Hello,

We sell production equipment to licensed cannabis producers. Several of them still coat pre-rolls by hand, which is slow, dusty and uneven. We'd like you to design an automated kief coating machine: an enclosed cell that takes finished pre-rolls, wets them with binder and covers them in kief, leaving the filter end clean. We expect to sell 30 a year.

It should coat 1,200 pre-rolls an hour. Filters run from 5.5 to 9 mm in diameter and pre-rolls from 70 to 109 mm in length. One operator loads and unloads by hand, and must be able to do so while the machine keeps working. Openings have to follow ISO 13857 and stopping distances ISO 13855.

The cell stands in a bay 2.4 m wide and 1.1 m deep, with a service aisle behind it, under shelving at 1.75 m. It goes up in goods lifts, so please keep it under 450 kg. There is one NEMA 6-20 outlet at 220 V, and the rating is 2.7 kW. There is no compressed air on site.

Kief is sticky, fine and combustible. Dust must be caught at its source and the air filtered to HEPA grade. Everything that touches kief or binder must come out for washing without a technician. The binder clogs when it cools, so it has to stay warm up to the point of use, but never above 80 °C.

We can spend about 60,000 dollars on building each machine, including bought equipment.

We assemble in our own hall. Around us are the usual job shops and suppliers for castings, mouldings, machined and printed parts, sheet metal, extrusions, welding, plastics, finishing and electronics.

Please send us a concept with your reasoning.

Kind regards

## Design

**Three seconds each**

At 1,200 an hour, one pre-roll has 3 s to be picked, wetted, coated and returned. That is too short to handle them singly, so I take ten at a time, which gives 30 s a batch.

Each pre-roll stands filter-down in a turned acetal pod with a silicone collet. Ten pods on a 160 mm circle lie 49 mm apart; at 36 mm diameter they leave 13 mm between them. Three such rings make a loading shelf for 30.

The batch must be drawn from the shelf, turned over, wetted, rolled in powder and brought back. A gantry would need three linear axes, a tilt and a roll, with its guideways in sticky dust. A sealed six-axis arm does it all. Standing on the deck it would block the work: between the powder bowl's rim and the spray ring there are 217 mm, and a base is 215 mm long. So it hangs from the roof.

Designing our own arm means castings, drives and a certified safety controller spread over 30 machines a year. The 60,000 dollar aim rules that out. I buy a 5 kg, IP65 arm complete with its controller.

The tool weighs about 3 kg and ten loaded pods 0.7 kg. With the arm stretched level, axis 2 holds 2.6 × 0.16 + 4.3 × 0.36 + 1.0 × 0.56 + 3.0 × 0.68 + 4.0 × 0.82 = 7.8 kg m, or 77 N m of its rated 87. Its inertia there is about 5.0 kg m²; at 600°/s² that adds 52 N m, so 129 of the 157 N m peak. Gravity puts no torque on axis 1, which needs about those 52 N m. Axis 3 holds about 34 of 52 N m. Axis 5 is the tight one at about 9 of 10 N m, so the finished tool must be weighed before release, and axis 4 can see about the same. Axis 6 turns a nearly balanced tool.

Ten spin motors of 0.35 kg would use 3.5 kg of payload. One motor therefore drives a pinion, a 62-tooth idler and nine more pinions, for 1,000 rpm at every pod. Each driven spindle has a bearing in the tool body and one in the lid. Both are aluminium, so the seats stay in line when warm. A cup with a magnet holds each pod by a steel screw in its sole.

**Hands above, arm below**

Loading during work is the hardest demand. Shutters or a rotary table would add moving guards. Instead the shelf itself is the fixed guard, and the arm draws the pods down through it. The pods rest by their shoulders on a star-shaped gate, and 18° of turn puts its scallops under them.

Ten magnets pull with an estimated 120 N. Turning the gate under that takes at least 120 × 0.2 × 0.06 = 1.4 N m, and its stepper gives 0.14. So the tool first lifts the pods 1 mm, and the gate turns free. On the way back the shut gate strips the pods off the magnets.

For round openings of 30 to 40 mm ISO 13857 asks 120 mm of distance. Within 130 mm of the holes the arm's safety controller limits it to 200 mm/s, and within 90 mm to 50 mm/s. The light curtain stands 101 mm from the nearest hole. At creep speed the stop takes 8 + 30 + 10 = 48 ms, and 2,000 mm/s × 0.048 s = 96 mm, so the standard's minimum of 100 applies. In the slow zone it takes 78 ms, or 156 mm, and a hand still has 101 + 90 − 12 mm of run-on = 179 mm to go. The 30 ms is what I ask of the arm's maker. Edges where a rising pod could press a finger get 3 mm chamfers.

**Wet first, then powder**

Dipping would soak the paper and need an open bath of warm binder. Two spray valves stand back to back in the middle of the ring and fire outward. Two opposite pre-rolls are coated per stroke, so five strokes do ten. The strokes leave out the last 20 mm before the pod, which keeps the filter end dry. Overspray lands in a printed trough that lifts out. The reservoir, both binder hoses and the valve manifold are heated; a PTFE washer keeps the manifold's heat out of the cup.

For the kief, tumbling would rub the wet coat. A fluidised bed lets the pre-rolls spin in loose powder. The bowl is 110 mm deep, and the tips of 109 mm pre-rolls end 16 mm above its floor. A low hood beside the rim takes the dust through a 40 mm hose to a cyclone, a collector and a bought extractor with HEPA filters. Two more HEPA cassettes clean the incoming air.

**Frame, sheet and short runs**

The cell is welded from 45 × 45 × 3 steel tube. About 20.6 m at 3.8 kg/m gives 79 kg; a 5 mm wall would take it to 126 kg and use up half of what the lift limit leaves. The arm hangs on two beams spanning 1,140 mm. Under 145 N each they sag 145 × 1,140³ / (48 × 210,000 × 142,000) = 0.15 mm. A 129 N m swing puts 445 N more on one beam, another 0.5 mm if its ends were free; the welds reduce that. Sleeves through the beams stop the bolts crushing the tube.

Panels, deck, shelf and cabinets are laser-cut, and folded where they need stiffness or a flange. Deck and shelf are 304 stainless for washing. At 30 a year press tools don't pay, so bowl, spray cup and collector can are spun from soft aluminium, which asks for round shapes and generous radii. Bins, their liners, trough and tool cap are printed in PA12. Even 900 pods a year stay turned rather than moulded; only the collets need a mould, being rubber.

The extraction cabinet stands at the left with its own compressor and air receiver. The control cabinet is at the right.

The spin motor's lead plugs into a socket on the arm's flange, fed by a slip ring, so axis 6 never twists it. The arm's power and bus leads run above the beams to its base. Station wiring and hoses run under the deck, and bowl, hood, cyclone and collector are earthed.

Assembly starts with the frame, then the floor with reservoir and valves, then the deck with its stations. The shelf follows. The arm goes in with plate and tool already fitted; then come panels, cabinets and roof. For washing, the bed, trough and hood lift out, and the collector comes off four thumb screws. Hexagon nuts under its floor would call for a spanner, so three knurled nuts hold it; they sit on bare metal, and the rods earth the floor through them. The bins close openings in the guard and must stay screwed down, so each has a loose liner that lifts out by its lip. An interlocked rear door gives access from the aisle.

**Against the brief**

The model that follows doesn't have the changes to control cabinet, spinning tool, manifold heater and reservoir heater yet, nor the cycle for the outer rings. Each of these holds up its release, and so do the tool's weight, explosion safety and the arm maker's word on the 30 ms.

- 1,200 an hour: I estimate 25 s a batch, or 1,440 an hour; to be tested. At 30 s a batch the curtain must be clear for 8, which leaves the operator 22 s for 20 moves, 1.1 s each. If a trial can't hold that, a loader for whole rings must be added.
- Filters and lengths: 109 mm fits. At 70 mm, 26 stand in the pod and 20 stay dry, so only 24 are coated; is that enough, or must the dry strip shrink? The 7 mm collet is designed; the other sizes need their own sets, to be tested.
- Clean filter end: to be tested.
- Loading during work: opening distance met, at 130 mm against 120. Stopping distance depends on the 30 ms and must be timed on each cell. I estimate that the shelf is free for 17 s of each 25 s batch; a hand in the curtain during the rest halts the arm until it is withdrawn.
- Bay: met with the doors shut, at 2,095 mm wide over the lock handle, 935 mm deep from curtain to door handle, without the loose cord, and 1,549 mm high. The control cabinet's door needs about 0.85 m at the right to open fully and the bay leaves 0.3 m, so the cell must be moved for that service. To avoid that, the cabinet must open to the aisle and its gear slide out there; leads, isolator, brake release and air outlet then have to be laid out anew.
- Under 450 kg: estimated 360 kg; to be weighed.
- 2.7 kW on one outlet: 1,100 + 380 + 400 + 480 + 264 = 2,624 W, and losses of a tenth in the two power supplies bring it to about 2.7 kW, so there is no margin; to be tested. The reservoir's heater must be locked out while the compressor runs, which the model lacks.
- No site air: met by the built-in compressor. Sprays and bed take an estimated 9 + 3 = 12 l a batch, or 29 l/min of its 50.
- Dust and HEPA air: filters fitted, capture to be tested.
- Combustible dust: the extractor is made for it, and bowl, hood, cyclone and collector are earthed, but explosion safety isn't shown. Zones, ignition sources and pressure relief must be worked out before release.
- Washing without a technician: met for pods, bed, trough, hood, bin liners and collector. The spinning tool comes off only with a hex key, and the reservoir, binder and suction hoses, spray valves with their manifold, spray cup, deck, shelf with pod guide and gates, the bins' shells, cyclone and extractor stay in the machine, so for all of these the target is missed. The tool needs seals that stand washing and a locking hand coupling, together light and short enough for axis 5 and for the reach to the right-hand ring, to be worked out. May the parts that stay in the machine be flushed or wiped there instead?
- Binder warm, 80 °C at most: the manifold heater limits itself at 80 °C, which leaves nothing for its tolerance, so one with a lower limit must be chosen; the whole line is to be tested.
- 30 a year: the processes need no large tooling; the assembly hours in your hall are still to be worked out.
- 60,000 dollars: not costed; quotes must be added up first. The bought arm, the spun shells and the single spin motor serve it.

Two further weak spots remain. The shelf stays open, so safety there rests on the arm's controller. Its maker must confirm the 30 ms before the curtain's place is fixed: each ms by which the whole stop exceeds 101 / 2 = 50 ms puts the curtain 2 mm further out, with every way for a hand behind it closed, and the bay leaves 1,100 − 935 = 165 mm. And when the arm draws pods from the right-hand ring, its wrist is 621 mm from axis 2, of 630 available. The cycle is worked out for the middle ring only; the outer two must follow, with a shorter draw if the reach fails.

design.py (build123d, millimetres) builds the pieces and their assembly, and ends with product, the parts list, where each made piece names the folder of its shop programs. Its other words: bodies: what moves as one, the first standing still; joins: how the copies of a body hold; joints: a tree, each at 0 in the pose drawn; stops: copies that meet at the end of a range; loops: pins that close a linkage; couples: gears, screws, belts and cables; cables: drawn only; order: each copy with the way it comes from, and how far; show: about six seconds of the product at work; yearly: how many are made in a year; spec: the ratings, loads, sizes and flows of such a product; drives: what moves each axis; tools: tool points with their payload. Part 1 of 5:

FILE: design.py
"""Robotic cell that coats pre-rolls with kief: extraction cabinet, glazed cell with a hanging six-axis arm, control cabinet."""
import math
from bisect import bisect
from collections import defaultdict
from contextlib import contextmanager
from itertools import accumulate
from types import SimpleNamespace as Sizes

from build123d import *


def sin(angle):
    return math.sin(math.radians(angle))


def cos(angle):
    return math.cos(math.radians(angle))


def polar(r, angle):
    return r * cos(angle), r * sin(angle)


def circle(d, count, start=0.0):
    """Places on a bolt circle."""
    return [polar(d / 2, start + 360 * k / count) for k in range(count)]


def corners(w, h, x=0.0, y=0.0):
    return [(x + i * w / 2, y + j * h / 2) for i, j in ((1, 1), (-1, 1), (-1, -1), (1, -1))]


# ---------------------------------------------------------------- sizes: arm
ARM_X, ARM_Y, ARM_Z = -30, 550, 1400  # axis 1, at the base's mounting face
BASE_TURN = 40  # the base's service cover looks to the front right
BASE_H, SHOULDER_DROP = 149, 310  # mounting face to the base's nose, and to axis 2
UPPER_L, FORE_L = 320, 310  # axis 2 to axis 3, axis 3 to the wrist centre
FORE_ANGLE, TOOL_ANGLE = 66, 35
HUB_X = -96  # the upper arm's inner face; the forearm lies on x = 0
CAST_DRAFT = 2  # of the links' skins
JOINT_GAP, BAND_L, COLLAR_T = 1, 21, 3  # between two links; the bright band of a smaller joint; the bright collar on an output
OUTPUT_IN = 15  # how deep a reducer's output lies in its housing
# The arm's three sizes of joint: the housing and its depth in the link, its band, its output, and the torques at the joint
LARGE = Sizes(name="25", d=95, deep=75, band=0, top=0, out_d=76, rated=87, peak=157)
MEDIUM = Sizes(name="20", d=78, deep=55, band=108, top=BAND_L, out_d=62, rated=52, peak=82)
SMALL = Sizes(name="14", d=58, deep=55, band=84, top=BAND_L, out_d=45, rated=10, peak=28)

ARM_BOLTS, ARM_DOWELS, DOWEL_SLOT = 140, 170, 8  # four M10 on a square, two 6 mm dowels, and the length of a slot that takes one
BASE_THREAD, BASE_DOWEL_IN, SLIP = 20, 10, 0.02  # the depth of the base's threads and of its dowels; a dowel's play in the other piece
BASE_SOCKET = Sizes(d=16, h=25, spots=circle(26, 2))  # M12 sockets for the arm's power and its bus, on the mounting face
NECK = Sizes(d=128, back=11, m=4, screw=16, angles=range(0, 360, 60))  # collar between axis 1 and the shoulder, and the radial screws behind it
CUFF = Sizes(d=84, back=8, m=3, screw=12, angles=range(30, 360, 60))  # the same between axis 4 and the forearm
NECK_TOP = SHOULDER_DROP - BASE_H - JOINT_GAP - COLLAR_T  # axis 2 to the shoulder's neck face
SHOULDER_FACE = HUB_X + JOINT_GAP - ARM_X
ELBOW = Sizes(first=MEDIUM, face=HUB_X + JOINT_GAP + BAND_L, end=52, r=54, crown=2, root=44, reach=136, blend=6)
WRIST = Sizes(first=SMALL, face=-43, end=54, r=42, crown=2, root=36, reach=132, blend=4)
CUFF_AT = ELBOW.reach + BAND_L + JOINT_GAP  # axis 3 to the cuff
FORE_ROOT = FORE_L - CUFF_AT - COLLAR_T  # the forearm's root face to the wrist centre
CHEEK = -WRIST.face + BAND_L + JOINT_GAP  # wrist centre to the forearm's hub face
FLANGE_D, FLANGE_T, FLANGE_PCD, FLANGE_RECESS, RECESS_DEEP, FLANGE_THREAD = 63, 16, 50, 31.5, 6, 12  # ISO 9409-1-50-4-M6
FLANGE_AT = WRIST.reach + BAND_L + JOINT_GAP
TOOL_SOCKET = Sizes(m=8, pitch=1, long=6, boss=10, r=37.5, z=8.5)  # M8, IEC 61076-2-104, on the flange's rim, so that it turns with the tool
PORT_CAP = Sizes(d=92, hole=70, pcd=81, h=9, edge=5)  # on the base and the upper arm
CHEEK_CAP = Sizes(d=62, hole=44, pcd=53, h=7, edge=4)
ELBOW_CAP = Sizes(d=108, hole=88, pcd=98, h=16, edge=9)
WRIST_CAP = Sizes(d=84, hole=66, pcd=75, h=10, edge=7)
CAP_WALL, CAP_SEAT, PORT_DEEP = 2.5, 3, 6
SUNK = 0.3  # radial screw heads under the skin

# Outlines of the sculpted links, as rows: along, across from and to, deep from and to, fullness
BASE_ROWS = [(0, -115, 100, -98, 98, 3.5), (50, -115, 100, -98, 98, 3.5), (85, -113, 100, -95, 95, 3.1), (115, -106, 96, -87, 87, 2.5), (134, -98, 87, -81, 81, 2.1), (BASE_H, -88, 74, -73, 73, 2)]
SHOULDER_ROWS = [(-NECK_TOP, -64, 64, -64, 64, (2, 2), 0), (-146, -64, 64, -64, 64, (2, 2), 0), (-136, -64, 64, -64, 68, (2, 2), 0), (-114, -68, 68, -63, 100, (2, 2.2), 0), (-90, -72, 72, -62, 124, (2, 2.6), 0),
                 (-66, -75, 75, -61, 130, (2, 3), 0), (-35, -76, 76, -60, 124, (2, 3.4), 0), (0, -75, 75, -59, 102, (2, 3.6), 0), (25, -69, 69, -58, 73, (2.2, 3.4), 0), (45, -57, 57, -57, 47, (2.4, 3.2), -6),
                 (57, -42, 42, -52, 26, (2.4, 2.8), -14), (63, -27, 27, -46, 6, (2.4, 2.4), -22), (65, -13, 13, -42, -20, (2, 2), -31)]
SHOULDER_BARREL = 138
UPPER_ROWS = [(-70, -70, 70, 7, 116, (3, 6), 38), (12, -70, 70, 7, 118, (3, 6), 38), (55, -66, 66, 9, 123, (3, 5), 44), (105, -59, 59, 15, 127, (3, 4), 56), (190, -53, 53, 16, 125, (3, 3.5), 60),
              (270, -56, 56, 9, 119, (3.4, 5), 46), (308, -58, 58, 7, 115, (3.8, 6), 38), (UPPER_L + 58, -58, 58, 7, 115, (3.8, 6), 38)]
UPPER_HUBS, UPPER_PORT = (132, 108), 101
FORE_ROWS = [(0, -42, 42, -42, 42, 2, 0), (18, -42, 42, -42, 42, 2, 0), (38, -31, 54, -41, 41, 2, 0), (60, -2, 76, -39, 39, 2.2, 0), (80, 34, 90, -38, 38, 2.6, 0), (100, 63, 96, -41, 41, 3.4, 0),
             (120, 68, 98, -44, 44, 4, 0), (146, 68, 98, -45, 45, 4, 0), (FORE_ROOT + 45, 68, 98, -45, 45, 4, 0)]
FORE_HUB, FORE_PORT = 82, 93
# Button screws in the skin, each on a ray from inside its link; they plug the holes for the arm's transport straps
SKIN_M, SKIN_L, BASE_SCREWS = 5, 8, [((along, 0, 0), (0, *polar(1, angle))) for along, angle in ((119, 34), (130, 130))]
SHOULDER_SCREWS, UPPER_SCREWS = [((0, 85, 0), (-1, 0, 0))], [((58, 60, 0), (0, 1, 0))]

# ---------------------------------------------------------------- sizes: tool
TOOL_D, TOOL_BORE, TOOL_FLOOR, TOOL_RIM = 235, 212, 6, 19
PILOT = 2  # how far the tool reaches over the flange
LID_Z, LID_TOP, LID_PCD, LID_SCREWS = 17, 24, 223, 5
POD_CIRCLE, POD_COUNT = 160, 10
MODULE, PINION_TEETH, IDLER_TEETH, BACKLASH, GEAR_W = 2, 18, 62, 0.2, 10
IDLER_BORE = 8.1  # runs on an 8 mm dowel
PINION_HUB = (10.4, 2.2)  # reaches up to the inner ring of the lid's bearing
SPINDLE_D, SPINDLE_FLAT, SPINDLE_TOP = 8, 3, 33  # the flat is measured from the axis
SPINDLE_OD, SPINDLE_W = 16, 5  # bearing 688
SPINDLE_SEAT = SPINDLE_OD - 0.01  # N7, in pan and lid
CUP_D, CUP_FLOOR, CUP_TOP, CUP_SCREW = 32, 39, 46, 29
KEY_HOLE = 14  # the tool's four screws pass through the idler
SPIN_MOTOR = Sizes(d=36, long=83.5, gearbox=26.5, boss=22, boss_h=2.5, pcd=28, socket=(28, -55))  # the socket lies on the side toward the wrist
TOOL_PLUG = Sizes(d=10, nut=9, elbow=14.5, leg=22)  # angled M8 plug on the spin motor's lead
MAGNET_D, MAGNET_H = 10, 3
SPINDLES = circle(POD_CIRCLE, POD_COUNT, -90)  # the first is the motor's own shaft

# ---------------------------------------------------------------- sizes: cell
HEIGHT, DEPTH, HALF = 1549, 850, 615
TUBE, TUBE_WALL, TUBE_R = 45, 3, 4.5
INNER, POST_X, REAR_Y = HALF - TUBE, HALF - TUBE / 2, DEPTH - TUBE / 2
FRAME_LOW, FRAME_TOP, FOOT_PLATE = 8, 1460, 12
RIVET_HOLE, RIVET_HEAD = {4: 6, 6: 9}, 1  # blind rivet nuts lie flush in the tubes; what a head is wider than its hole
DECK_Z, DECK_BACK, SHELF_Z, HEADER_Y = 480, 741, 980, 260
SKIN_T, PANEL_T, PLATE_T, PANE_T, DOOR_T = 1.5, 2, 3, 5, 6  # sheet and pane thicknesses
LOW_RAIL, DECK_RAIL, SHELF_RAIL, TOP_RAIL = FRAME_LOW + TUBE / 2, DECK_Z - PANEL_T - TUBE / 2, SHELF_Z - PANEL_T - TUBE / 2, FRAME_TOP - TUBE / 2
BEAM_Y = (ARM_Y - 145, ARM_Y + 145)
SLEEVE_D = 14  # sleeves in the arm beams and the header beam take the bolts' clamping force
ARM_PLATE = Sizes(w=280, d=335, t=15, bolts=230, hole=50)  # the base's sockets stand in the hole
PANEL_LOW, NOTCH_W, NOTCH_Z, RELIEF_W = 3, 500, 443, 920
FRONT_SCREWS = [(s * x, 0, z) for s in (-1, 1) for x, z in ((425, 459), (POST_X, 371), (POST_X, 114), (425, 26))] + [(0, 0, 26)]
REAR_SCREWS = [(x, DEPTH, z) for x, _, z in FRONT_SCREWS]
PANE_SCREWS = [(s * x, 0, z) for s in (-1, 1) for x, z in ((POST_X, SHELF_RAIL), (425, SHELF_RAIL), (125, SHELF_RAIL), (POST_X, 783), (POST_X, 629))] + [(0, 0, 459)]
SIDE_SCREWS = [(y, z) for y in (TUBE / 2, REAR_Y) for z in (90, 395)]
GLASS_SCREWS = [(-HALF, y, z) for y in (TUBE / 2, REAR_Y) for z in (560, 1020, 1370)]
UPPER_PANE_Y = HEADER_Y + TUBE
UPPER_PANE_SCREWS = [(x, UPPER_PANE_Y, TOP_RAIL) for x in (-450, 0, 450)]
# A slim light curtain closes the loading niche. Its plane lies 101 before the nearest hole, and its field begins 70 under the shelf's edge
CURTAIN = Sizes(w=13, d=23, long=556, y=-43, z=1180, screws=(-170, 170), lead=(13, 1020))
CURTAIN_BRACKET = Sizes(back=43, low=986, top=1456, ears=[(33, 1078), (33, 1378)])
CHEEK_SCREWS = [*CURTAIN_BRACKET.ears, (170, TOP_RAIL)]
LEAD_HOLE, POST_LEAD = 8, (POST_X - 6, 930)  # the curtain's leads go into the front posts, and leave them under the shelf
SERVICE = Sizes(w=420, h=320, lap=20, z=245, right=400, rear=-50)  # covers over the regulators and the reservoir
COVER_SWITCH = Sizes(long=40, w=36, t=13, gap=4, screws=[(31, -11), (31, 11)])  # coded switch and magnet on the reservoir's cover
FRAME_EARTHS = [(x, y, FRAME_LOW + TUBE) for x, y in ((-POST_X, 560), (POST_X, 560), (POST_X, 460), (POST_X, 200))]
DECK_EARTH, PLINTH_EARTH = (520, 600), (520, 200)  # studs under the deck and on the floor plate
ROOF_SKIRT = 1421
STAY = Sizes(pivot=250, pin=300, w=25, z=1428.5, bush=14, bush_h=3.5, play=0.3, bracket=60, screws=36, opens=90)  # the rear door's stay: its two ends from the hinge, and its underside
ROOF_RETURN = Sizes(half=450, leg=37, relief=2, screws=[(x, HEADER_Y + TUBE / 2) for x in (-400, 0, 400)])  # is folded in under the roof's front, and screwed through the header beam
ROOF_SCREWS = [(x, DEPTH, 1442) for x in (-450, 0, 450)]
DECK_SCREWS = [(y, DECK_RAIL) for y in (120, 660)]
LEDGE_SCREWS = [(x, REAR_Y, DECK_Z - PANEL_T) for x in (-350, 350)]
FLOOR_Z = FRAME_LOW + TUBE
FLOOR_SCREWS = [(x, y, FLOOR_Z) for x in (-480, 480) for y in (TUBE / 2, REAR_Y)]
STOP_X, STOP_Z = 469, 1499
CAMERA_AT, CAMERA_SCREWS = (300, BEAM_Y[0], TOP_RAIL - TUBE / 2), 46
INTAKES, INTAKE = (-225, 225), Sizes(w=300, h=70, deep=40, z=1503, screws=280)
HINGE = Sizes(long=50, lug=10, knuckle=5, leaf=4, wide=24, pitch=30, screw=11, opens=100)
REAR_DOOR = Sizes(half=585, low=482, top=1418, hinges=(640, 1260), lock_z=950, handle_x=470)
DOOR_FRAME = Sizes(tube=30, r=2, w=1064, h=900, stile=(-410, -190, 190, 410), rail=(-390, -130, 130, 390))  # between the tubes' middles; the screws along them
HINGE_PLATE = Sizes(t=6, h=70, hole=10)  # carries the door's frame to a hinge; the pane's holes round its screws
SLEEVE = Sizes(d=16, long=13.5)  # spacers under the mounting plate and the stay

# ---------------------------------------------------------------- sizes: loading shelf (y runs up the slope, z = 0 is its top)
SLOPE, SHELF_Y = 15, -2
SHELF_HALF, SHELF_LIP = INNER - PANEL_T, 30
SHELF_LONG = (UPPER_PANE_Y - SHELF_Y - 2 * PANEL_T * (1 + sin(SLOPE))) / cos(SLOPE)  # to the start of the rear bend
RING_PITCH, RING_Y = 251, 173
RINGS = (-RING_PITCH, 0, RING_PITCH)
BUTTONS = [x + s * 81 for x in RINGS for s in (-1, 1)]
POD_D, POD_FOOT, POD_PROUD, POD_LOW, POD_HOLE = 36, 26, 6, -58, 36.6
BLUNT = 3  # chamfer of the edges against which a rising pod or cup could press a finger
# The arm controller's two safety zones: how far each reaches from the shelf's holes, and the speed in mm/s that it allows
SLOW_ZONE, CREEP_ZONE = Sizes(reach=130, speed=200), Sizes(reach=90, speed=50)
COLLET_D, COLLET_WALL, COLLET_L = 14, 1, 26
FILTER_D = 7  # collets come in sets for filters of 5.5 to 9 mm, in steps of 0.5
FINS = Sizes(count=3, t=1.4, bore=FILTER_D - 1.2, lead_in=2.5)
LANDS = Sizes(w=2.5, bore=FILTER_D + 0.4, angle=85)  # between the fins
BEAD_D, BEAD_H, BEAD_Z, ARMATURE_L = 15.6, 3, 3, 16  # the collet's bead; the steel screw that the cup's magnet pulls on
GUIDE = Sizes(w=730, d=226, t=15, centre=30, screws=[(x, RING_Y + s * 106) for x in (-190, 0, 190) for s in (-1, 1)])
GATE_SEAT = Sizes(d=122, t=12, top=-PANEL_T - GUIDE.t - 3)
GATE_Z, GATE_D, GATE_TURN, GATE_HUB, GATE_PCD = GATE_SEAT.top + PANEL_T + 0.1, 132, 18, 24, 16
NEMA, NEMA_PILOT, STEPPER_Z = 31, 22, GATE_SEAT.top - GATE_SEAT.t  # NEMA 17; the motor's face
BIN = Sizes(w=158, d=238, deep=50, wall=2.5, rim=9, x=477, y=175)
BIN_SCREWS, BIN_HOLE = corners(110, BIN.d + 10), 3.6  # ISO 273 coarse, for the print's shrinkage
BIN_LINER = Sizes(play=1, wall=1.5, proud=12, lip=5, r=8)  # stands proud of the bin's rim, so that fingers get under its lip
BEAM = Sizes(d=18, long=22, tail=18, under=75)  # a light beam across the pods' way, and how far under the shelf's top
SHELF_SIDE_SCREWS, SHELF_REAR_SCREWS = (90, 270), (-380, 0, 380)

# ---------------------------------------------------------------- sizes: stations (z = 0 is the deck's top)
STATION_Y, POWDER_X, SPRAY_X = 417, -320, 216
BOWL = Sizes(d=276, flange=340, rim=377, rim_t=11, skirt=1, pcd=315, deep=110, step=45, floor=232, mouth=190, floor_pcd=208)
CHAMBER = Sizes(d=224, h=30, plate=196, plate_t=5, room=186, floor=9, ring=190)
CUP = Sizes(d=226, flange=256, ring=260, ring_t=10, pcd=246, deep=110, mouth=62)
CUP_LINER = Sizes(play=3, hole=114, upstand=25, wall=1.5)
MANIFOLD = Sizes(d=110, stem=90, ring=84, h=74, top=14, pcd=72, ports=corners(40, 18), screws=corners(68, 32), heater=(0, -20))
HEATER_D, HEATER_L = 8, 50
HEAT_WASHER = Sizes(d=96, t=6)  # keeps the manifold's heat out of the cup
HOT_HOSE = Sizes(d=16, cap=18, neck=12, long=50)  # heated binder hose, and its end
GROOVE = {1.5: 1.15, 3: 2.4, 4: 3.2}  # what an O-ring's cord is squeezed to
SPRAY_VALVE = Sizes(x0=12, x1=42, w=44, h=36, nozzle=12)
HOOD = Sizes(x0=-555, x1=-266, y0=20, y1=335, back=40, slope=1.3, nose=24, arc=192, spigot=(-470, 130))
HOOD_TABS, HOOD_TAB, SPIGOT_L, SPIGOT_WALL = (90, 200), (12, 4), 33, 2  # the tabs that stand in the deck's slots, their length and depth; the suction spigot under the deck
HOSE_D, HOSE_HOLE, HOSE_Y, HOSE_Z = 40, 50, 720, 200
AIR_Y, AIR_Z = 740, 1512  # the brass bulkhead fitting
AIR_DROP = (-510, 790)  # where the air line passes the ledge
POT_AT, POT_FEET, ISLAND_AT, ISLAND_FEET = (-50, 700), 250, (430, 400), 230  # binder reservoir and valve island, each right behind its service cover
RESERVOIR = Sizes(d=220, h=175, room=180, filler=(0, 55), air=(-55, -35), outlets=[(20, -55), (55, -20)], ports=195, box=138)
PLINTH_LEADS = [(700, 330), (650, 330), (750, 330)]  # where mains, signal and hose leads enter, y and z

# ---------------------------------------------------------------- sizes: cabinets
LEFT_X0, LEFT_X1, LEFT_LOW, LEFT_R, RETURN = -1110, -645, 5, 4.5, 25
LEFT_MID = (LEFT_X0 + LEFT_X1) / 2
HATCH = Sizes(w=365, low=42, top=748, r=20)
LEFT_SHELF = 790
LEFT_FEET = corners(385, 770, LEFT_MID, DEPTH / 2)
LEFT_TIES = [(LEFT_X1, y, z) for y in (TUBE / 2, REAR_Y) for z in (250, 1200)]
LEFT_BACK_SCREWS = [(x, DEPTH, z) for x in (LEFT_X0 + 16, LEFT_X1 - 16) for z in (120, 880, 1440)]
DRUM = Sizes(d=285, y=445, h=415, foot=24, ribs=(244, 266, 288), head=170)
COLLECTOR = Sizes(d=250, y=170, low=570, cap=21, floor=14, tube=68, wall=4, ring=240, flat=128, mouth=180, rods=216, sensor_z=688, eye=20)
# The collector hangs by this flange on four thumb screws; slid forward, its keyholes let it down
HANGER = Sizes(w=340, d=240, screws=corners(290, 140), slide=22, hole=26, gap=4, earth=(150, 20))
GASKET = Sizes(d=200, t=6)
FUNNEL = Sizes(d=110, h=75, spout=55, spout_h=50, thread=33.25, pitch=2.309)  # G1
CYCLONE = Sizes(d=190, cone=290, h=410, inlet_z=370, pcd=104, throat=70)
COMPRESSOR_AT, COMPRESSOR_FEET = (-990, 680), (100, 200)
BELL_MOUNT = Sizes(d=36, top=20, h=25, plate=2, stud=10, thread=9)  # under each corner of the compressor, as high as it stands under load
COMPRESSOR_Z = LEFT_SHELF + PLATE_T + BELL_MOUNT.h
RECEIVER = Sizes(d=170, h=480, at=(-1005, 400), feet=(120, 200), ports=30)
LEFT_EARTH, SHELF_EARTH, HANGER_EARTH = (-690, 540), (LEFT_MID, 330), (-680, 330)
RISER_AT = (-758, HOSE_Y)  # where the suction hose passes the shelf; the drum comes out at the back beside it
RIGHT_X0, RIGHT_X1, RIGHT_LOW, DOOR_DEEP = HALF, 965, 499, 19
RIGHT_LIP = RIGHT_X1 - DOOR_DEEP - 1  # the face that the door shuts on
RIGHT_BOLTS = [(HALF, y, z) for y in (TUBE / 2, REAR_Y) for z in (545, 1020, 1380)]
SCREEN = Sizes(x=775, z=918, w=136, h=78, t=6, window=(112, 60), screws=(124, 66))
LOCK = Sizes(y=60, z=1005, w=28, h=170, spindle=55, screws=(-70, 20))
LOCK_CAM = Sizes(reach=47, w=18, t=4, wings=48, ramp=7.5)
DOOR_HINGES, DOOR_SEAL = (680, 1370), Sizes(w=20, h=25, inset=4)
PLATE_X, PLATE_SIZE, PLATE_MID = RIGHT_X0 + SKIN_T + SLEEVE.long, (700, 820), (DEPTH / 2, 1000)  # mounting plate
PLATE_SCREWS = corners(660, 780, *PLATE_MID)
RAILS, RAIL_L, RAIL_H, END_BRACKET_W = (1290, 1060, 690), 620, 7.5, 9.5  # heights of the 35 mm DIN rails
BOARD_T = 1.6
IO_BOARD = Sizes(w=160, h=100, y=300, z=870, screws=corners(150, 90), stand=10)
IO_PLUGS = {"supply": (-60, -42), "valves": (-32, -42), "relays": (-4, -42), "level": (22, -42), "spray": (42, -42), "switched": (61, -42), "bus": (-60, 42), "gate 1": (-36, 42), "gate 2": (-10, 42), "gate 3": (16, 42), "buttons": (50, 42)}
FAN_AT, FAN_SCREWS, OUTLET_AT = (790, 250), 105, (790, 1440)  # the fan on the floor, and the air's outlet in the rear wall
GRILLE = Sizes(w=150, t=14, seat=3, mat=120, mat_t=10)  # filters over both
FLOOR_GLANDS = [(670, 790), *((700, y) for y, _ in PLINTH_LEADS)]  # mains cord and station leads
ARM_GLAND, CELL_GLAND, GUARD_GLAND = (ARM_Y, 1505), (62, 900), (62, 860)  # in the wall toward the cell
FLOOR_EARTH, PLATE_EARTH, STRAP_EARTH, DOOR_EARTH = (710, 130), (150, 760), (880, 760), (780, 620)  # earth studs
STRAP_LOOP = Sizes(high=45, long=70, wide=45)  # the slack of the door's earth lead, which lies over the cabinet's floor while the door is shut
ISOLATOR, RELEASE, RELEASE_KEY = (790, 1300), (700, 1100), (700, 1160)  # x and z on the rear wall: the isolator, and the button and key switch that open a brake
# Gear on the rails: width, height, depth, rail, and the middle of each copy along it
GEAR = {"Arm supply": (86, 125, 129, 0, (190,)), "Logic supply": (86, 125, 129, 0, (300,)), "Computer": (60, 140, 110, 0, (450,)), "Network switch": (30, 110, 80, 0, (530,)), "Arm controller": (130, 180, 130, 0, (640,)),
        "Safety relay": (68, 100, 115, 1, (152,)), "Contactor": (45, 80, 90, 1, (310,)), "Solid state relay": (23, 100, 105, 1, (350, 395, 440)), "Heater controller": (54, 90, 65, 1, (520,)),
        "Mains filter": (55, 110, 70, 2, (680,)), "Breaker": (36, 85, 72, 2, (600, 562, 524, 486, 448)), "Terminal strip": (120, 60, 48, 2, (300,)), "Earth terminal": (32, 60, 48, 2, (200,))}

# ---------------------------------------------------------------- features that the pieces share
UP = (Align.CENTER, Align.CENTER, Align.MIN)
CENTRE = ((0, 0),)
CLEAR = {2.5: 2.9, 3: 3.4, 4: 4.5, 5: 5.5, 6: 6.6, 8: 9, 10: 11}  # clearance holes
PITCH = {2.5: 0.45, 3: 0.5, 4: 0.7, 5: 0.8, 6: 1, 8: 1.25, 10: 1.5, 12: 1.75}
CORE = {2.5: 2.05, 3: 2.5, 4: 3.3, 5: 4.2, 6: 5, 8: 6.8, 10: 8.5, 12: 10.2}  # tap drills
G18, G18_PITCH = 9.73, 0.907  # G1/8 pipe thread


def peg(d, z0, z1, spots=CENTRE, on=Plane.XY, mode=Mode.ADD):
    """Cylinders from z0 to z1 above a plane."""
    with Locations(*[on.location * Pos(x, y, min(z0, z1)) for x, y in spots]):
        Cylinder(d / 2, abs(z1 - z0), align=UP, mode=mode)


def bore(d, z0, z1, spots=CENTRE, on=Plane.XY):
    peg(d, z0, z1, spots, on, Mode.SUBTRACT)


def tapped(m, z, deep, spots=CENTRE, on=Plane.XY):
    """Blind tapped holes from z, with the drill three pitches deeper; a negative depth goes down."""
    bore(m, z, z + deep, spots, on)
    bore(CORE[m], z, z + deep + math.copysign(3 * PITCH[m], deep), spots, on)


def countersink(m, z, spots=CENTRE, on=Plane.XY, above=1):
    """Cones for ISO 10642 heads, open toward +z."""
    with Locations(*[on.location * Pos(x, y, z - 0.62 * m) for x, y in spots]):
        Cone(m / 2, 1.12 * m + above, 0.62 * m + above, align=UP, mode=Mode.SUBTRACT)


def block(x0, x1, y0, y1, z0, z1, mode=Mode.ADD):
    with Locations(((x0 + x1) / 2, (y0 + y1) / 2, (z0 + z1) / 2)):
        Box(abs(x1 - x0), abs(y1 - y0), abs(z1 - z0), mode=mode)


def slab(w, h, z0, z1, r=0.0, spots=CENTRE, on=Plane.XY, mode=Mode.ADD):
    """Rectangles with round corners, from z0 to z1 above a plane."""
    with BuildSketch(on.offset(z0), mode=Mode.PRIVATE) as outline:
        with Locations(*spots):
            RectangleRounded(w, h, r) if r else Rectangle(w, h)
    extrude(outline.sketch, amount=z1 - z0, dir=on.z_dir, mode=mode)


def window(w, h, z0, z1, r=0.0, spots=CENTRE, on=Plane.XY):
    slab(w, h, z0, z1, r, spots, on, Mode.SUBTRACT)


def outline(points, on=Plane.XY):
    """A closed sketch through points (u, v) or (u, v, corner); a positive corner is a radius, a negative one a chamfer."""
    with BuildSketch(on, mode=Mode.PRIVATE) as sketch:
        with BuildLine():
            Polyline(*[p[:2] for p in points], close=True)
        make_face()
        for u, v, size in (p for p in points if len(p) > 2):
            corner = sketch.vertices().sort_by_distance((u, v, 0))[0]
            fillet(corner, size) if size > 0 else chamfer(corner, -size)
    return sketch.sketch


def half_section(profile):
    """The sketch that a turned piece is revolved from: points (diameter, z) or (diameter, z, corner)."""
    return outline([(d / 2, *rest) for d, *rest in profile], Plane.XZ)


def turn(profile, mode=Mode.ADD):
    revolve(half_section(profile), Axis.Z, mode=mode)


def ring(inner, outer, z0, z1, edge=0.0):
    """A plain ring or disc, with its outer edges chamfered."""
    corner = (-edge,) * bool(edge)
    turn([(inner, z0), (outer, z0, *corner), (outer, z1, *corner), (inner, z1)])


def hexagon(flats, z0, z1, mode=Mode.ADD):
    extrude(outline(circle(flats / cos(30), 6), Plane.XY.offset(z0)), amount=z1 - z0, dir=(0, 0, 1), mode=mode)


def flange(a, b, out, up, t, leg, angle=90, r=None):
    """Folds a flange from the edge a-b of a sheet's inner face, which runs out that way, toward up. Gives the next edge, with its out and up."""
    a, b, out, up, r = Vector(a), Vector(b), Vector(out), Vector(up), r or t
    along, normal = Vector(cos(angle), sin(angle)), Vector(-sin(angle), cos(angle))
    inner, outer = Vector(0, r) - normal * r, Vector(0, r) - normal * (r + t)
    with BuildSketch(Plane(a, x_dir=out, z_dir=out.cross(up)), mode=Mode.PRIVATE) as fold:
        with BuildLine():
            TangentArc((0, 0), inner, tangent=(1, 0))
            TangentArc((0, -t), outer, tangent=(1, 0))
            Polyline(inner, inner + along * leg, outer + along * leg, outer)
            Line((0, 0), (0, -t))
        make_face()
    extrude(fold.sketch, amount=(b - a).length, dir=(b - a).normalized())
    tip = inner + along * leg
    shift = out * tip.X + up * tip.Y
    return a + shift, b + shift, out * along.X + up * along.Y, out * normal.X + up * normal.Y


def pierce(d, points, way, reach=8):
    """Holes through a sheet at points in space."""
    with Locations(*[facing(p, way).location for p in points]):
        Cylinder(d / 2, 2 * reach, mode=Mode.SUBTRACT)


def involute(module, teeth, backlash):
    """The outline of a spur gear of 20 degrees, with a tooth on +x."""
    pitch, base = module * teeth / 2, module * teeth / 2 * cos(20)
    root, tip, step = pitch - 1.25 * module, pitch + module, 360 / teeth

    def half(r):
        pressure = math.acos(min(base / r, 1))
        return math.degrees((math.pi * module / 2 - backlash) / (2 * pitch) + math.tan(math.radians(20)) - math.radians(20) - math.tan(pressure) + pressure)
    radii = [max(base, root) + (tip - max(base, root)) * k / 4 for k in range(5)]
    with BuildSketch(mode=Mode.PRIVATE) as gear:
        with BuildLine():
            for k in range(teeth):
                for side in (-1, 1):
                    Spline(*[polar(r, k * step + side * half(r)) for r in radii])
                    if base > root:
                        Line(polar(root, k * step + side * half(base)), polar(base, k * step + side * half(base)))
                RadiusArc(polar(tip, k * step + half(tip)), polar(tip, k * step - half(tip)), tip)
                RadiusArc(polar(root, (k + 1) * step - half(radii[0])), polar(root, k * step + half(radii[0])), root)
        make_face()
    return gear.sketch


def facing(origin, z, x=None):
    """A plane that looks along z."""
    return Plane(origin, x_dir=x, z_dir=z) if x else Plane(origin, z_dir=z)


def section(x, y0, y1, z0, z1, n, mid, pull):
    """The outline across X at x: y0 to y1 wide at height mid, z0 to z1 high. n: 2 an ellipse, 3 full, 6 nearly square; above and below mid. Its two halves have draft along pull."""
    y, half, slope, edges = (y0 + y1) / 2, (y1 - y0) / 2, math.tan(math.radians(CAST_DRAFT)), []

    def point(angle):
        high, power = (z1 - mid, n[0]) if sin(angle) > 0 else (z0 - mid, n[1])
        c, r = (round(abs(v), 9) ** (2 / power) for v in (cos(angle), sin(angle)))
        wide, tall = (half - slope * abs(high) * r, abs(high)) if pull == "z" else (half, abs(high) - slope * half * c)
        return Vector(x, y + math.copysign(wide * c, cos(angle)), mid + math.copysign(tall * r, high))
    for start in (0, 180) if pull == "z" else (90, 270):
        fine = [point(start + k * 180 / 400) for k in range(401)]
        run = [0, *accumulate((b - a).length for a, b in zip(fine, fine[1:]))]
        spots = [(bisect(run, s := run[-1] * k / 12) - 1, s) for k in range(1, 12)]
        points = [fine[0], *(fine[i] + (fine[i + 1] - fine[i]) * ((s - run[i]) / (run[i + 1] - run[i])) for i, s in spots), fine[-1]]
        ways = [Vector(0, *polar(run[-1] / 12, angle)) for angle in (start + 90 + CAST_DRAFT, start + 270 - CAST_DRAFT)]
        edges.append(Edge.make_spline(points, ways, parameters=list(range(13)), scale=False))
    return Wire(edges)


def rounded(s, depth, how):
    """Rows that close the end s over depth: a "dome", a barrel about "y", or the section turned about "z"."""
    x, y0, y1, z0, z1, n, mid = s
    y, out = (y0 + y1) / 2, []
    for f in (0.05, 0.12, 0.2, 0.3, 0.4, 0.5, 0.6, 0.7, 0.8, 0.87, 0.93, 0.97, 0.99, 1):
        fy = 1 - 0.12 * (1 - f) ** 2 if how == "y" else f
        up, down = [(1 - (1 - f * f) ** (p / 2)) ** (1 / p) for p in n] if how == "z" else (f, f)
        out.append((x + depth * (1 - math.sqrt(1 - f * f)), y + (y0 - y) * fy, y + (y1 - y) * fy, mid + (z0 - mid) * down, mid + (z1 - mid) * up, n, mid))
    return out


def even(rows):
    """Rows at even steps, on curves that pass through the given ones and never overshoot them."""
    flat = [(*r[:5], *(r[5] if isinstance(r[5], tuple) else (r[5], r[5])), r[6]) for r in rows]
    steps = [math.hypot(b[0] - a[0], max(abs(v - u) for u, v in zip(a[1:5], b[1:5]))) for a, b in zip(flat, flat[1:])]
    rates = [[(v - u) / h for u, v in zip(a, b)] for a, b, h in zip(flat, flat[1:], steps)]
    slopes = [rates[0], *([2 * p * q / (p + q) if p * q > 0 else 0 for p, q in zip(a, b)] for a, b in zip(rates, rates[1:])), rates[-1]]
    out, count = [], min(max(round(sum(steps) / 9), 20), 48)
    for i in range(count):
        s, k = i * sum(steps) / (count - 1), 0
        while k < len(steps) - 1 and s > steps[k]:
            s, k = s - steps[k], k + 1
        t, h = s / steps[k], steps[k]
        r = [(1 + 2 * t) * (1 - t) ** 2 * a + t * (1 - t) ** 2 * h * p + t * t * (3 - 2 * t) * b + t * t * (t - 1) * h * q for a, b, p, q in zip(flat[k], flat[k + 1], slopes[k], slopes[k + 1])]
        out.append((*r[:5], (r[5], r[6]), r[7]))
    return out


def body(rows, start=None, end=None, at=Plane.XY):
    """A smooth solid along X through rows. start, end: (depth, "dome", "y" or "z") closes that end; otherwise it is square."""
    rows = [(*r[:6], r[6] if len(r) > 6 else 0) for r in rows]
    for way, how in ((1, start), (-1, end)):
        first, rest = (rows[0], rows[1:]) if way > 0 else (rows[-1], rows[-2::-1])
        rows = ((rounded(first, way * how[0], how[1]) if how else [first]) + rest)[::way]
    return Solid.make_loft([at * section(*r, "z" if at.z_dir.Z else "y") for r in even(rows)])


# ---------------------------------------------------------------- arm
# It is bought complete and sealed. Its outside, the faces that the cell meets, and each joint's fixed and turning part are drawn; its inside is not
def arm_link(skin, seats=(), ports=(), screws=(), collar=None):
    """A link with its parting on z = 0. Its seats (joint, plane), ports (cap, plane) and collar (sizes, plane) look outward."""
    return Sizes(skin=skin, seats=seats, ports=ports, screws=screws, collar=collar)


def end_plane(origin, z):
    """A flat face of a link; its y is square to the parting."""
    return facing(origin, z, Vector(0, 0, 1).cross(Vector(z)))


def radial_planes(c, on):
    """Where the radial screws behind a collar lie in the skin."""
    return [Plane(on.location * facing((*polar(c.d / 2 - SUNK, a), -c.back), (*polar(1, a), 0), (0, 0, 1)).location) for a in c.angles]


def screw_seats(link):
    """The planes that touch a link's skin at its button screws."""
    return [facing(*max(link.skin().find_intersection_points(Axis(start, way)), key=lambda hit: hit[0].dot(Vector(way)))) for start, way in link.screws]


def link_outside(link):
    seats = screw_seats(link)
    with BuildPart() as outside:
        add(link.skin())
        for s, on in link.seats:
            bore(s.d, 1, -s.deep, on=on)
        for cap, on in link.ports:
            bore(cap.d + 1, 0, 30, on=on)
            bore(cap.hole, 1, -PORT_DEEP, on=on)
            bore(3, 0, -PORT_DEEP, circle(cap.pcd, 3, 90), on)
        for on in radial_planes(*link.collar) if link.collar else ():
            c = link.collar[0]
            bore(c.m, 1, -c.screw - 1, on=on)
            countersink(c.m, 0, on=on, above=2)
        for on in seats:
            bore(SKIN_M, 1, -SKIN_L - 1, on=on)
    return outside.part


BASE_FOOT = end_plane((0, 0, 0), (-1, 0, 0))


def base_link():
    return arm_link(lambda: body(BASE_ROWS), [(LARGE, end_plane((BASE_H, 0, 0), (1, 0, 0)))], [(PORT_CAP, end_plane((72, 94, 0), (0, 1, 0)))], BASE_SCREWS)


def shoulder_link():
    """X runs along axis 2, Y up axis 1."""
    down = Plane((0, 0, 0), x_dir=(0, -1, 0), z_dir=(1, 0, 0))

    def skin():
        with BuildPart(mode=Mode.PRIVATE) as bulb:
            add(body(SHOULDER_ROWS, at=down))
            barrel = [(0, SHOULDER_FACE), (SHOULDER_BARREL, SHOULDER_FACE), (SHOULDER_BARREL, -30, 100), (110, 14), (0, 14)]
            revolve(outline([(x, d / 2, *r) for d, x, *r in barrel]), Axis.X)
        return bulb.part
    return arm_link(skin, [(LARGE, end_plane((SHOULDER_FACE, 0, 0), (-1, 0, 0)))], screws=SHOULDER_SCREWS, collar=(NECK, end_plane((0, NECK_TOP, 0), (0, 1, 0))))


def upper_link():
    """X runs from axis 2 to axis 3, Y outward from the hub faces."""
    ends = dict(start=(-UPPER_ROWS[0][0], "z"), end=(UPPER_ROWS[-1][0] - UPPER_L, "z"), at=Plane((0, 0, 0), x_dir=(1, 0, 0), z_dir=(0, 1, 0)))

    def skin():
        with BuildPart(mode=Mode.PRIVATE) as arm:
            add(body(UPPER_ROWS, **ends))
            for x, d in zip((0, UPPER_L), UPPER_HUBS):
                peg(d, 0, -45, on=end_plane((x, 0, 0), (0, -1, 0)))
        return arm.part
    return arm_link(skin, ports=[(PORT_CAP, end_plane((x, UPPER_PORT, 0), (0, 1, 0))) for x in (0, UPPER_L)], screws=UPPER_SCREWS)


def fore_link():
    """X runs from the root face to the wrist centre, Y toward the cheek."""
    def skin():
        with BuildPart(mode=Mode.PRIVATE) as arm:
            add(body(FORE_ROWS, end=(FORE_ROWS[-1][0] - FORE_ROOT, "y")))
            peg(FORE_HUB, 0, -16, on=end_plane((FORE_ROOT, CHEEK, 0), (0, -1, 0)))
        return arm.part
    return arm_link(skin, ports=[(CHEEK_CAP, end_plane((FORE_ROOT, FORE_PORT, 0), (0, 1, 0)))], collar=(CUFF, end_plane((0, 0, 0), (-1, 0, 0))))


def tee_link(t, cap):
    """Elbow or wrist: a crowned barrel along X for one joint, a tapering one along Y for the next."""
    def skin():
        with BuildPart(mode=Mode.PRIVATE) as tee:
            with BuildSketch(mode=Mode.PRIVATE) as barrel:
                with BuildLine():
                    crown = ThreePointArc((t.face, t.r), ((t.face + t.end) / 2, t.r + t.crown), (t.end, t.r))
                    Polyline(crown @ 1, (t.end, 0), (t.face, 0), crown @ 0)
                make_face()
            revolve(barrel.sketch, Axis.X)
            r = SMALL.band / 2
            revolve(outline([(0, 0), (t.root, 0), (t.root, t.r + 12, 100), (r, t.reach - 26, 100), (r, t.reach), (0, t.reach)]), Axis.Y)
            fillet(tee.edges().filter_by(GeomType.BSPLINE), t.blend)
        return tee.part
    return arm_link(skin, [(t.first, end_plane((t.face, 0, 0), (-1, 0, 0))), (SMALL, end_plane((0, t.reach, 0), (0, 1, 0)))], [(cap, end_plane((t.end, 0, 0), (1, 0, 0)))])


def elbow_link():
    return tee_link(ELBOW, ELBOW_CAP)


def wrist_link():
    return tee_link(WRIST, WRIST_CAP)


def make_arm_base():
    outside = link_outside(base_link())
    with BuildPart() as base:
        add(outside)
        bore(10, 0, -BASE_THREAD, corners(ARM_BOLTS, ARM_BOLTS), BASE_FOOT)
        bore(6, 0, -BASE_DOWEL_IN - 1, circle(ARM_DOWELS, 2, 90), BASE_FOOT)
        peg(BASE_SOCKET.d, 0, BASE_SOCKET.h, BASE_SOCKET.spots, BASE_FOOT)
    return base.part


def make_shoulder():
    return link_outside(shoulder_link())


def make_upper_arm():
    return link_outside(upper_link())


def make_elbow():
    return link_outside(elbow_link())


def make_forearm():
    return link_outside(fore_link())


def make_wrist():
    return link_outside(wrist_link())


def make_motor_housing(s):
    """A joint's fixed part, with motor, brake, encoders and driver; z = 0 is the link's face. On the smaller sizes its skirt is the bright band."""
    skirt = [(s.band, 0, -0.4), (s.band, s.top, -0.5)] if s.band else []
    room, floor = s.out_d + 0.2, s.top - OUTPUT_IN - 0.1
    with BuildPart() as housing:
        turn([(0, -s.deep), (s.d, -s.deep, -1), (s.d, 0), *skirt, (room, s.top), (room, floor), (0, floor)])
    return housing.part


def make_reducer_output(s):
    """A joint's turning part; the driven link lies on its face."""
    with BuildPart() as disc:
        ring(0, s.out_d, s.top - OUTPUT_IN, s.top + JOINT_GAP, 0.5)
    return disc.part


def make_collar(c):
    with BuildPart() as collar:
        turn([(0, 0), (c.d, 0, -0.5), (c.d, COLLAR_T), (0, COLLAR_T)])
    return collar.part


FLANGE_HOLES, FLANGE_DOWEL = circle(FLANGE_PCD, 4, 45), [(0, FLANGE_PCD / 2)]
SOCKET_SEAT = facing((TOOL_SOCKET.r, 0, TOOL_SOCKET.z), (1, 0, 0), (0, -1, 0))  # its key turns the plug's leg toward the spin motor


def make_tool_flange():
    """ISO 9409-1-50-4-M6, with the socket for the tool's power and data on its rim."""
    s = TOOL_SOCKET
    with BuildPart() as plate:
        turn([(0, 0), (SMALL.band, 0, -0.5), (SMALL.band, COLLAR_T, -0.5), (FLANGE_D - 0.04, COLLAR_T), (FLANGE_D - 0.04, FLANGE_T, -0.6),
              (FLANGE_RECESS + 0.01, FLANGE_T, -0.5), (FLANGE_RECESS + 0.01, FLANGE_T - RECESS_DEEP), (0, FLANGE_T - RECESS_DEEP)])
        bore(6, FLANGE_T - FLANGE_THREAD, FLANGE_T, FLANGE_HOLES)
        bore(6, FLANGE_T - 8, FLANGE_T, FLANGE_DOWEL)
        peg(s.boss, FLANGE_PCD / 2 - s.r, 0, on=SOCKET_SEAT)
        peg(s.m, 0, s.long, on=SOCKET_SEAT)
    return plate.part


def make_cap(c):
    """A dome on three screws."""
    screws = circle(c.pcd, 3, 90)
    with BuildPart() as cap:
        turn([(c.hole, 0), (c.d - 0.6, 0), (c.d - 0.6, c.h - 1.5, c.edge), (c.d / 3, c.h), (0, c.h), (0, c.h - CAP_WALL), (c.hole, c.h - CAP_WALL - 2)])
        turn([(c.hole - 5, -2), (c.hole - 0.6, -2, -0.5), (c.hole - 0.6, 0), (c.hole, 0), (c.hole, c.h - CAP_WALL), (c.hole - 5, c.h - CAP_WALL)])
        bore(CLEAR[3], 0, c.h, screws)
        for x, y in screws:
            with BuildSketch(Plane.XY.offset(CAP_SEAT)):
                SlotCenterPoint((1.1 * x, 1.1 * y), (x, y), 6.4)
            extrude(amount=c.h, mode=Mode.SUBTRACT)
    return cap.part


ARM_PLATE_BOLTS = corners(ARM_PLATE.bolts, BEAM_Y[1] - BEAM_Y[0])
BASE_BOLTS = circle(ARM_BOLTS * math.sqrt(2), 4, 45 - BASE_TURN)
DOWEL_ANGLE = 90 - BASE_TURN
BASE_DOWELS = circle(ARM_DOWELS, 2, DOWEL_ANGLE)


def make_arm_plate():
    """One of the base's dowels stands in a round hole, the other in a slot that points to it, so that their distance may scatter."""
    with BuildPart() as plate:
        slab(ARM_PLATE.w, ARM_PLATE.d, 0, ARM_PLATE.t, 10)
        for d, spots in ((ARM_PLATE.hole, CENTRE), (CLEAR[10], BASE_BOLTS), (6 + SLIP, BASE_DOWELS[:1]), (8, ARM_PLATE_BOLTS)):
            bore(d, 0, ARM_PLATE.t, spots)
        with BuildSketch(), Locations(BASE_DOWELS[1]):
            SlotOverall(DOWEL_SLOT, 6 + SLIP, rotation=DOWEL_ANGLE)
        extrude(amount=ARM_PLATE.t, mode=Mode.SUBTRACT)
    return plate.part


# ---------------------------------------------------------------- spinning tool (z = 0 is the flange's face)
LID_HOLES, TOOL_CAP_HOLES = circle(LID_PCD, LID_SCREWS, 90), circle(WRIST_CAP.pcd, 3, 90)
MOTOR_HOLES = [(SPINDLES[0][0] + x, SPINDLES[0][1] + y) for x, y in circle(SPIN_MOTOR.pcd, 4, 45)]
LID_DOWEL_ANGLE, LID_SLOT = 90 + 180 / LID_SCREWS, 5  # the dowel's slot in the lid points to the spigot, so that their distance may scatter
LID_DOWEL, LID_DOWEL_IN = [polar(LID_PCD / 2, LID_DOWEL_ANGLE)], 6  # with the spigot it keeps the lid's seats over the pan's
GEAR_Z = TOOL_FLOOR + 0.5


def tool_body_profile():
    return [(0, 0), (FLANGE_D, 0), (FLANGE_D, -PILOT, -0.3), (FLANGE_D + 10, -PILOT, -0.5), (FLANGE_D + 10, 0), (TOOL_D - 20, 0), (TOOL_D, 7), (TOOL_D, TOOL_RIM, -0.4), (TOOL_BORE, TOOL_RIM, -0.5), (TOOL_BORE, TOOL_FLOOR), (0, TOOL_FLOOR)]


def make_tool_body():
    """The flange's dowel stands in a slot that points to the pilot, so that their distance may scatter from arm to arm."""
    with BuildPart() as pan:
        turn(tool_body_profile())
        bore(SPINDLE_OD - 3, 0, TOOL_FLOOR, SPINDLES)
        bore(SPINDLE_SEAT, 0, SPINDLE_W, SPINDLES[1:])
        bore(SPIN_MOTOR.boss + 0.03, 0, SPIN_MOTOR.boss_h + 0.3, SPINDLES[:1])
        for m, spots in ((3, MOTOR_HOLES), (6, FLANGE_HOLES)):
            bore(CLEAR[m], 0, TOOL_FLOOR, spots)
            countersink(m, TOOL_FLOOR, spots)
        with BuildSketch(), Locations(*FLANGE_DOWEL):
            SlotOverall(DOWEL_SLOT, 6 + SLIP, rotation=90)
        extrude(amount=TOOL_FLOOR, mode=Mode.SUBTRACT)
        bore(4, 0, TOOL_RIM, LID_DOWEL)
        bore(8, 0, TOOL_FLOOR)  # the idler's pin
        tapped(4, TOOL_RIM, -8.5, LID_HOLES)
    return pan.part


def tool_lid_profile():
    return [(WRIST_CAP.hole, LID_Z), (TOOL_BORE - 0.04, LID_Z, -0.5), (TOOL_BORE - 0.04, TOOL_RIM), (TOOL_D, TOOL_RIM), (TOOL_D, LID_TOP, -1.5), (WRIST_CAP.hole, LID_TOP)]

def make_tool_lid():
    """Of the pan's metal, so that the two seats of a spindle stay in line when the tool is warm."""
    with BuildPart() as lid:
        turn(tool_lid_profile())
        bore(SPINDLE_OD - 3, LID_Z, LID_TOP, SPINDLES)
        bore(SPINDLE_SEAT, LID_TOP - SPINDLE_W, LID_TOP, SPINDLES)
        bore(CLEAR[4], LID_Z, LID_TOP, LID_HOLES)
        with BuildSketch(Plane.XY.offset(LID_Z)), Locations(*LID_DOWEL):
            SlotOverall(LID_SLOT, 4 + SLIP, rotation=LID_DOWEL_ANGLE)
        extrude(amount=LID_TOP - LID_Z, mode=Mode.SUBTRACT)
        bore(3, LID_Z, LID_TOP, TOOL_CAP_HOLES)
    return lid.part


def gear_blank(teeth, hole, hub=None):
    d = MODULE * (teeth + 2)
    top = [(hub[0], GEAR_W), (hub[0], GEAR_W + hub[1]), (hole, GEAR_W + hub[1])] if hub else [(hole, GEAR_W)]
    return [(hole, 0), (d, 0), (d, GEAR_W), *top]


def make_idler():
    with BuildPart() as gear:
        extrude(involute(MODULE, IDLER_TEETH, BACKLASH), amount=GEAR_W, dir=(0, 0, 1))
        bore(IDLER_BORE, 0, GEAR_W)
        bore(KEY_HOLE, 0, GEAR_W, FLANGE_HOLES)
    return gear.part


def pinion_section():
    """The D of the bore."""
    r, flat = SPINDLE_D / 2 + 0.03, SPINDLE_FLAT + 0.03
    start = math.degrees(math.acos(flat / r))
    return r, flat, start


def make_pinion():
    (r, flat, _), top = pinion_section(), GEAR_W + PINION_HUB[1]
    with BuildPart() as gear:
        extrude(involute(MODULE, PINION_TEETH, BACKLASH), amount=GEAR_W, dir=(0, 0, 1))
        peg(PINION_HUB[0], GEAR_W, top)
        bore(2 * r, 0, top)
        block(flat, r + 0.2, -flat, flat, 0, top)
    return gear.part


def spindle_profile():
    tight, free = SPINDLE_D + 0.007, SPINDLE_D - 0.02  # k5 in the pan's bearing; the lid's bearing slips on
    return [(0, -1.5), (10.4, -1.5, -0.4), (10.4, 0), (tight, 0), (tight, SPINDLE_W), (free, TOOL_FLOOR), (free, SPINDLE_TOP, -0.5), (0, SPINDLE_TOP)]


def make_spindle():
    with BuildPart() as spindle:
        turn(spindle_profile())
        block(SPINDLE_FLAT, SPINDLE_D, -SPINDLE_D, SPINDLE_D, TOOL_FLOOR, SPINDLE_TOP, Mode.SUBTRACT)
    return spindle.part


def pod_cup_profile():
    seat, bored = CUP_FLOOR - MAGNET_H, SPINDLE_D + 0.03
    return [(bored, LID_TOP), (10.4, LID_TOP), (10.4, LID_TOP + 0.5), (19, LID_TOP + 0.5, -0.4), (19, 33), (CUP_D, 37.5), (CUP_D, CUP_TOP, -0.4), (POD_FOOT + 0.3, CUP_TOP, -1.5), (POD_FOOT + 0.3, CUP_FLOOR),
            (MAGNET_D + 0.1, CUP_FLOOR), (MAGNET_D + 0.1, seat), (bored, seat)]


CUP_SCREW_PLANE = facing((SPINDLE_FLAT + 6, 0, CUP_SCREW), (1, 0, 0))


def make_pod_cup():
    """Takes a pod's foot and holds it by a magnet."""
    with BuildPart() as cup:
        turn(pod_cup_profile())
        bore(3, 2, -6, on=CUP_SCREW_PLANE)
    return cup.part


def make_spin_motor():
    m = SPIN_MOTOR
    y, z = m.socket
    with BuildPart() as motor:
        turn([(0, -m.long), (m.d - 0.4, -m.long, 2), (m.d - 0.4, -m.gearbox), (m.d, -m.gearbox), (m.d, 0, -0.5), (m.boss, 0), (m.boss, m.boss_h, -0.4), (SPINDLE_D + 0.1, m.boss_h), (SPINDLE_D + 0.1, -10.1), (0, -10.1)])
        block(-8, 8, 0, y + 5, z - 15, z)
        bore(3, 0, -7, circle(m.pcd, 4, 45))
    return motor.part


def make_spin_motor_shaft():
    with BuildPart() as shaft:
        ring(0, SPINDLE_D - 0.02, -10, SPINDLE_TOP, 0.5)
        block(SPINDLE_FLAT, SPINDLE_D, -SPINDLE_D, SPINDLE_D, TOOL_FLOOR, SPINDLE_TOP, Mode.SUBTRACT)
    return shaft.part


def make_tool_plug():
    """Angled M8 plug; z = 0 is the mouth of its nut, and the lead leaves along x."""
    p = TOOL_PLUG
    with BuildPart() as moulding:
        turn([(0, 0), (p.d, 0, -0.5), (p.d, p.nut, -0.3), (p.d - 1, p.nut), (p.d - 1, p.elbow + p.d / 2, 1), (0, p.elbow + p.d / 2)])
        peg(p.d - 3, 0, p.leg, [(0, p.elbow)], Plane.YZ)
        bore(TOOL_SOCKET.m, 0, TOOL_SOCKET.long + 1)
    return moulding.part


# ---------------------------------------------------------------- cell: welded frame of 45 x 45 x 3 tube
def across(y, z):
    return (-INNER, y, z), (INNER, y, z)


def along(x, z):
    return (x, TUBE, z), (x, DEPTH - TUBE, z)


def upright(x, y):
    return (x, y, FRAME_LOW + FOOT_PLATE), (x, y, FRAME_TOP - PLATE_T * (y < HEADER_Y))


FRAME = {"Front left post": upright(-POST_X, TUBE / 2), "Left sill": along(-POST_X, LOW_RAIL), "Left deck rail": along(-POST_X, DECK_RAIL), "Left top rail": along(-POST_X, TOP_RAIL), "Rear left post": upright(-POST_X, REAR_Y),
         "Front sill": across(TUBE / 2, LOW_RAIL), "Front deck rail": across(TUBE / 2, DECK_RAIL), "Shelf rail": across(TUBE / 2, SHELF_RAIL), "Header beam": across(HEADER_Y + TUBE / 2, TOP_RAIL),
         "Front arm beam": across(BEAM_Y[0], TOP_RAIL), "Rear arm beam": across(BEAM_Y[1], TOP_RAIL), "Rear sill": across(REAR_Y, LOW_RAIL), "Rear deck rail": across(REAR_Y, DECK_RAIL), "Rear top rail": across(REAR_Y, TOP_RAIL),
         "Front right post": upright(POST_X, TUBE / 2), "Right sill": along(POST_X, LOW_RAIL), "Right deck rail": along(POST_X, DECK_RAIL), "Right top rail": along(POST_X, TOP_RAIL), "Rear right post": upright(POST_X, REAR_Y)}
REAR_HINGE_X = -REAR_DOOR.half - 1
REAR_HINGE_SCREWS = [(REAR_HINGE_X - HINGE.screw, DEPTH, z + s * HINGE.pitch / 2) for z in REAR_DOOR.hinges for s in (-1, 1)]
REAR_PACKING = DOOR_T + HINGE_PLATE.t
REAR_PIN, DOOR_TUBE_Y = Vector(REAR_HINGE_X, DEPTH + REAR_PACKING + HINGE.knuckle + 1), DEPTH + DOOR_T + DOOR_FRAME.tube / 2
STAY_PIVOT, STAY_PIN = (Vector(REAR_HINGE_X + reach, DOOR_TUBE_Y, STAY.z) for reach in (STAY.pivot, STAY.pin))
STAY_OPEN = REAR_PIN + (STAY_PIN - REAR_PIN).rotate(Axis.Z, STAY.opens) - STAY_PIVOT  # from the pivot to the pin of the open door
STAY_SCREWS = [(STAY_PIVOT.X + s * STAY.screws / 2, *ROOF_SCREWS[0][1:]) for s in (-1, 1)]
SLEEVES = {**{(ARM_X + x, ARM_Y + y): "Front arm beam" if y < 0 else "Rear arm beam" for x, y in ARM_PLATE_BOLTS}, **dict.fromkeys(ROOF_RETURN.screws, "Header beam")}
INTERLOCK_SCREWS = [(INNER, REAR_Y, REAR_DOOR.lock_z + s * 35) for s in (-1, 1)]
SHELF_LEAD_X = 378  # the buttons' wires leave the shelf rail here
POST_GROMMETS = [(s * POST_LEAD[0], TUBE, POST_LEAD[1]) for s in (-1, 1)]
FRAME_HOLES = [  # places on the tubes' faces, the way that face looks, diameter, and whether that is the thread of a rivet nut
    (FRONT_SCREWS + PANE_SCREWS, (0, -1, 0), 6, True), (REAR_SCREWS + UPPER_PANE_SCREWS + ROOF_SCREWS + STAY_SCREWS, (0, 1, 0), 6, True), (LEDGE_SCREWS + FLOOR_SCREWS, (0, 0, 1), 6, True),
    (GLASS_SCREWS + [(-HALF, y, z) for y, z in SIDE_SCREWS + [p[1:] for p in LEFT_TIES]], (-1, 0, 0), 6, True), (RIGHT_BOLTS + [(HALF, y, z) for y, z in SIDE_SCREWS], (1, 0, 0), 6, True),
    *[([(s * INNER, y, z) for y, z in CHEEK_SCREWS + DECK_SCREWS], (-s, 0, 0), 6, True) for s in (-1, 1)],
    (REAR_HINGE_SCREWS, (0, 1, 0), 4, True), (INTERLOCK_SCREWS, (-1, 0, 0), 4, True), ([(CAMERA_AT[0] + s * CAMERA_SCREWS / 2, *CAMERA_AT[1:]) for s in (-1, 1)], (0, 0, -1), 4, True),
    *[([(x, y, TOP_RAIL + s * TUBE / 2) for x, y in SLEEVES], (0, 0, s), d, False) for s, d in ((-1, CLEAR[8]), (1, SLEEVE_D + 0.5))],
    ([(x, 0, SHELF_RAIL) for x in BUTTONS], (0, -1, 0), 23, False), ([(SHELF_LEAD_X, TUBE, SHELF_RAIL), *POST_GROMMETS], (0, 1, 0), 16, False),
    *[([(s * INNER, *CURTAIN.lead)], (-s, 0, 0), LEAD_HOLE, False) for s in (-1, 1)]]


def tube_plane(name):
    """Where a tube lies: its own x runs along it."""
    a, b = map(Vector, FRAME[name])
    return Plane(a, x_dir=b - a, z_dir=(0, 0, 1) if a.Z == b.Z else (0, -1, 0))


def tube_length(name):
    return math.dist(*FRAME[name])


def tube_holes(name):
    """The holes of one tube, in its own coordinates: plane, diameter, and whether it takes a rivet nut."""
    on, found = tube_plane(name), []
    for points, way, d, nut in FRAME_HOLES:
        for point in map(Vector, points):
            p, normal = on.to_local_coords(point), on.to_local_coords(point + way) - on.to_local_coords(point)
            if 0 < p.X < tube_length(name) and abs(p.dot(normal) - TUBE / 2) < 0.01 and max(abs(p.Y), abs(p.Z)) < TUBE / 2 + 0.01:
                found.append((facing(p, normal), RIVET_HOLE[d] if nut else d, nut))
    return found


def wall_hole(on, d, nut):
    """A hole through one wall of a tube, countersunk if it takes a rivet nut."""
    bore(d, 1, -TUBE_WALL - 1, on=on)
    if nut:
        with Locations(on.offset(-RIVET_HEAD / 2)):
            Cone(d / 2, d / 2 + RIVET_HEAD, RIVET_HEAD, align=UP, mode=Mode.SUBTRACT)


def make_tube(name):
    with BuildPart() as tube:
        with BuildSketch(Plane.YZ):
            RectangleRounded(TUBE, TUBE, TUBE_R)
            RectangleRounded(TUBE - 2 * TUBE_WALL, TUBE - 2 * TUBE_WALL, TUBE_R - TUBE_WALL, mode=Mode.SUBTRACT)
        extrude(amount=tube_length(name))
        for on, d, nut in tube_holes(name):
            wall_hole(on, d, nut)
    return tube.part


DOOR_TUBES = {"Door stile": (DOOR_FRAME.h + DOOR_FRAME.tube, DOOR_FRAME.stile), "Door rail": (DOOR_FRAME.w - DOOR_FRAME.tube, DOOR_FRAME.rail)}


def door_tube_holes(name):
    """For the pane's screws; a rail has one more in its side, which takes the stay's pin in the upper one and vents the lower one."""
    side = [facing((STAY_PIN.X, DOOR_FRAME.tube / 2, 0), (0, 1, 0))] * (name == "Door rail")
    return [facing((x, 0, DOOR_FRAME.tube / 2), (0, 0, 1)) for x in DOOR_TUBES[name][1]] + side


def make_door_tube(name):
    """Four of them, welded, keep the rear door's pane flat; it lies on their face at +z."""
    with BuildPart() as tube:
        with BuildSketch(Plane.YZ):
            RectangleRounded(DOOR_FRAME.tube, DOOR_FRAME.tube, DOOR_FRAME.r)
            Rectangle(DOOR_FRAME.tube - 2 * TUBE_WALL, DOOR_FRAME.tube - 2 * TUBE_WALL, mode=Mode.SUBTRACT)
        extrude(amount=DOOR_TUBES[name][0] / 2, both=True)
        for on in door_tube_holes(name):
            wall_hole(on, RIVET_HOLE[6], True)
    return tube.part
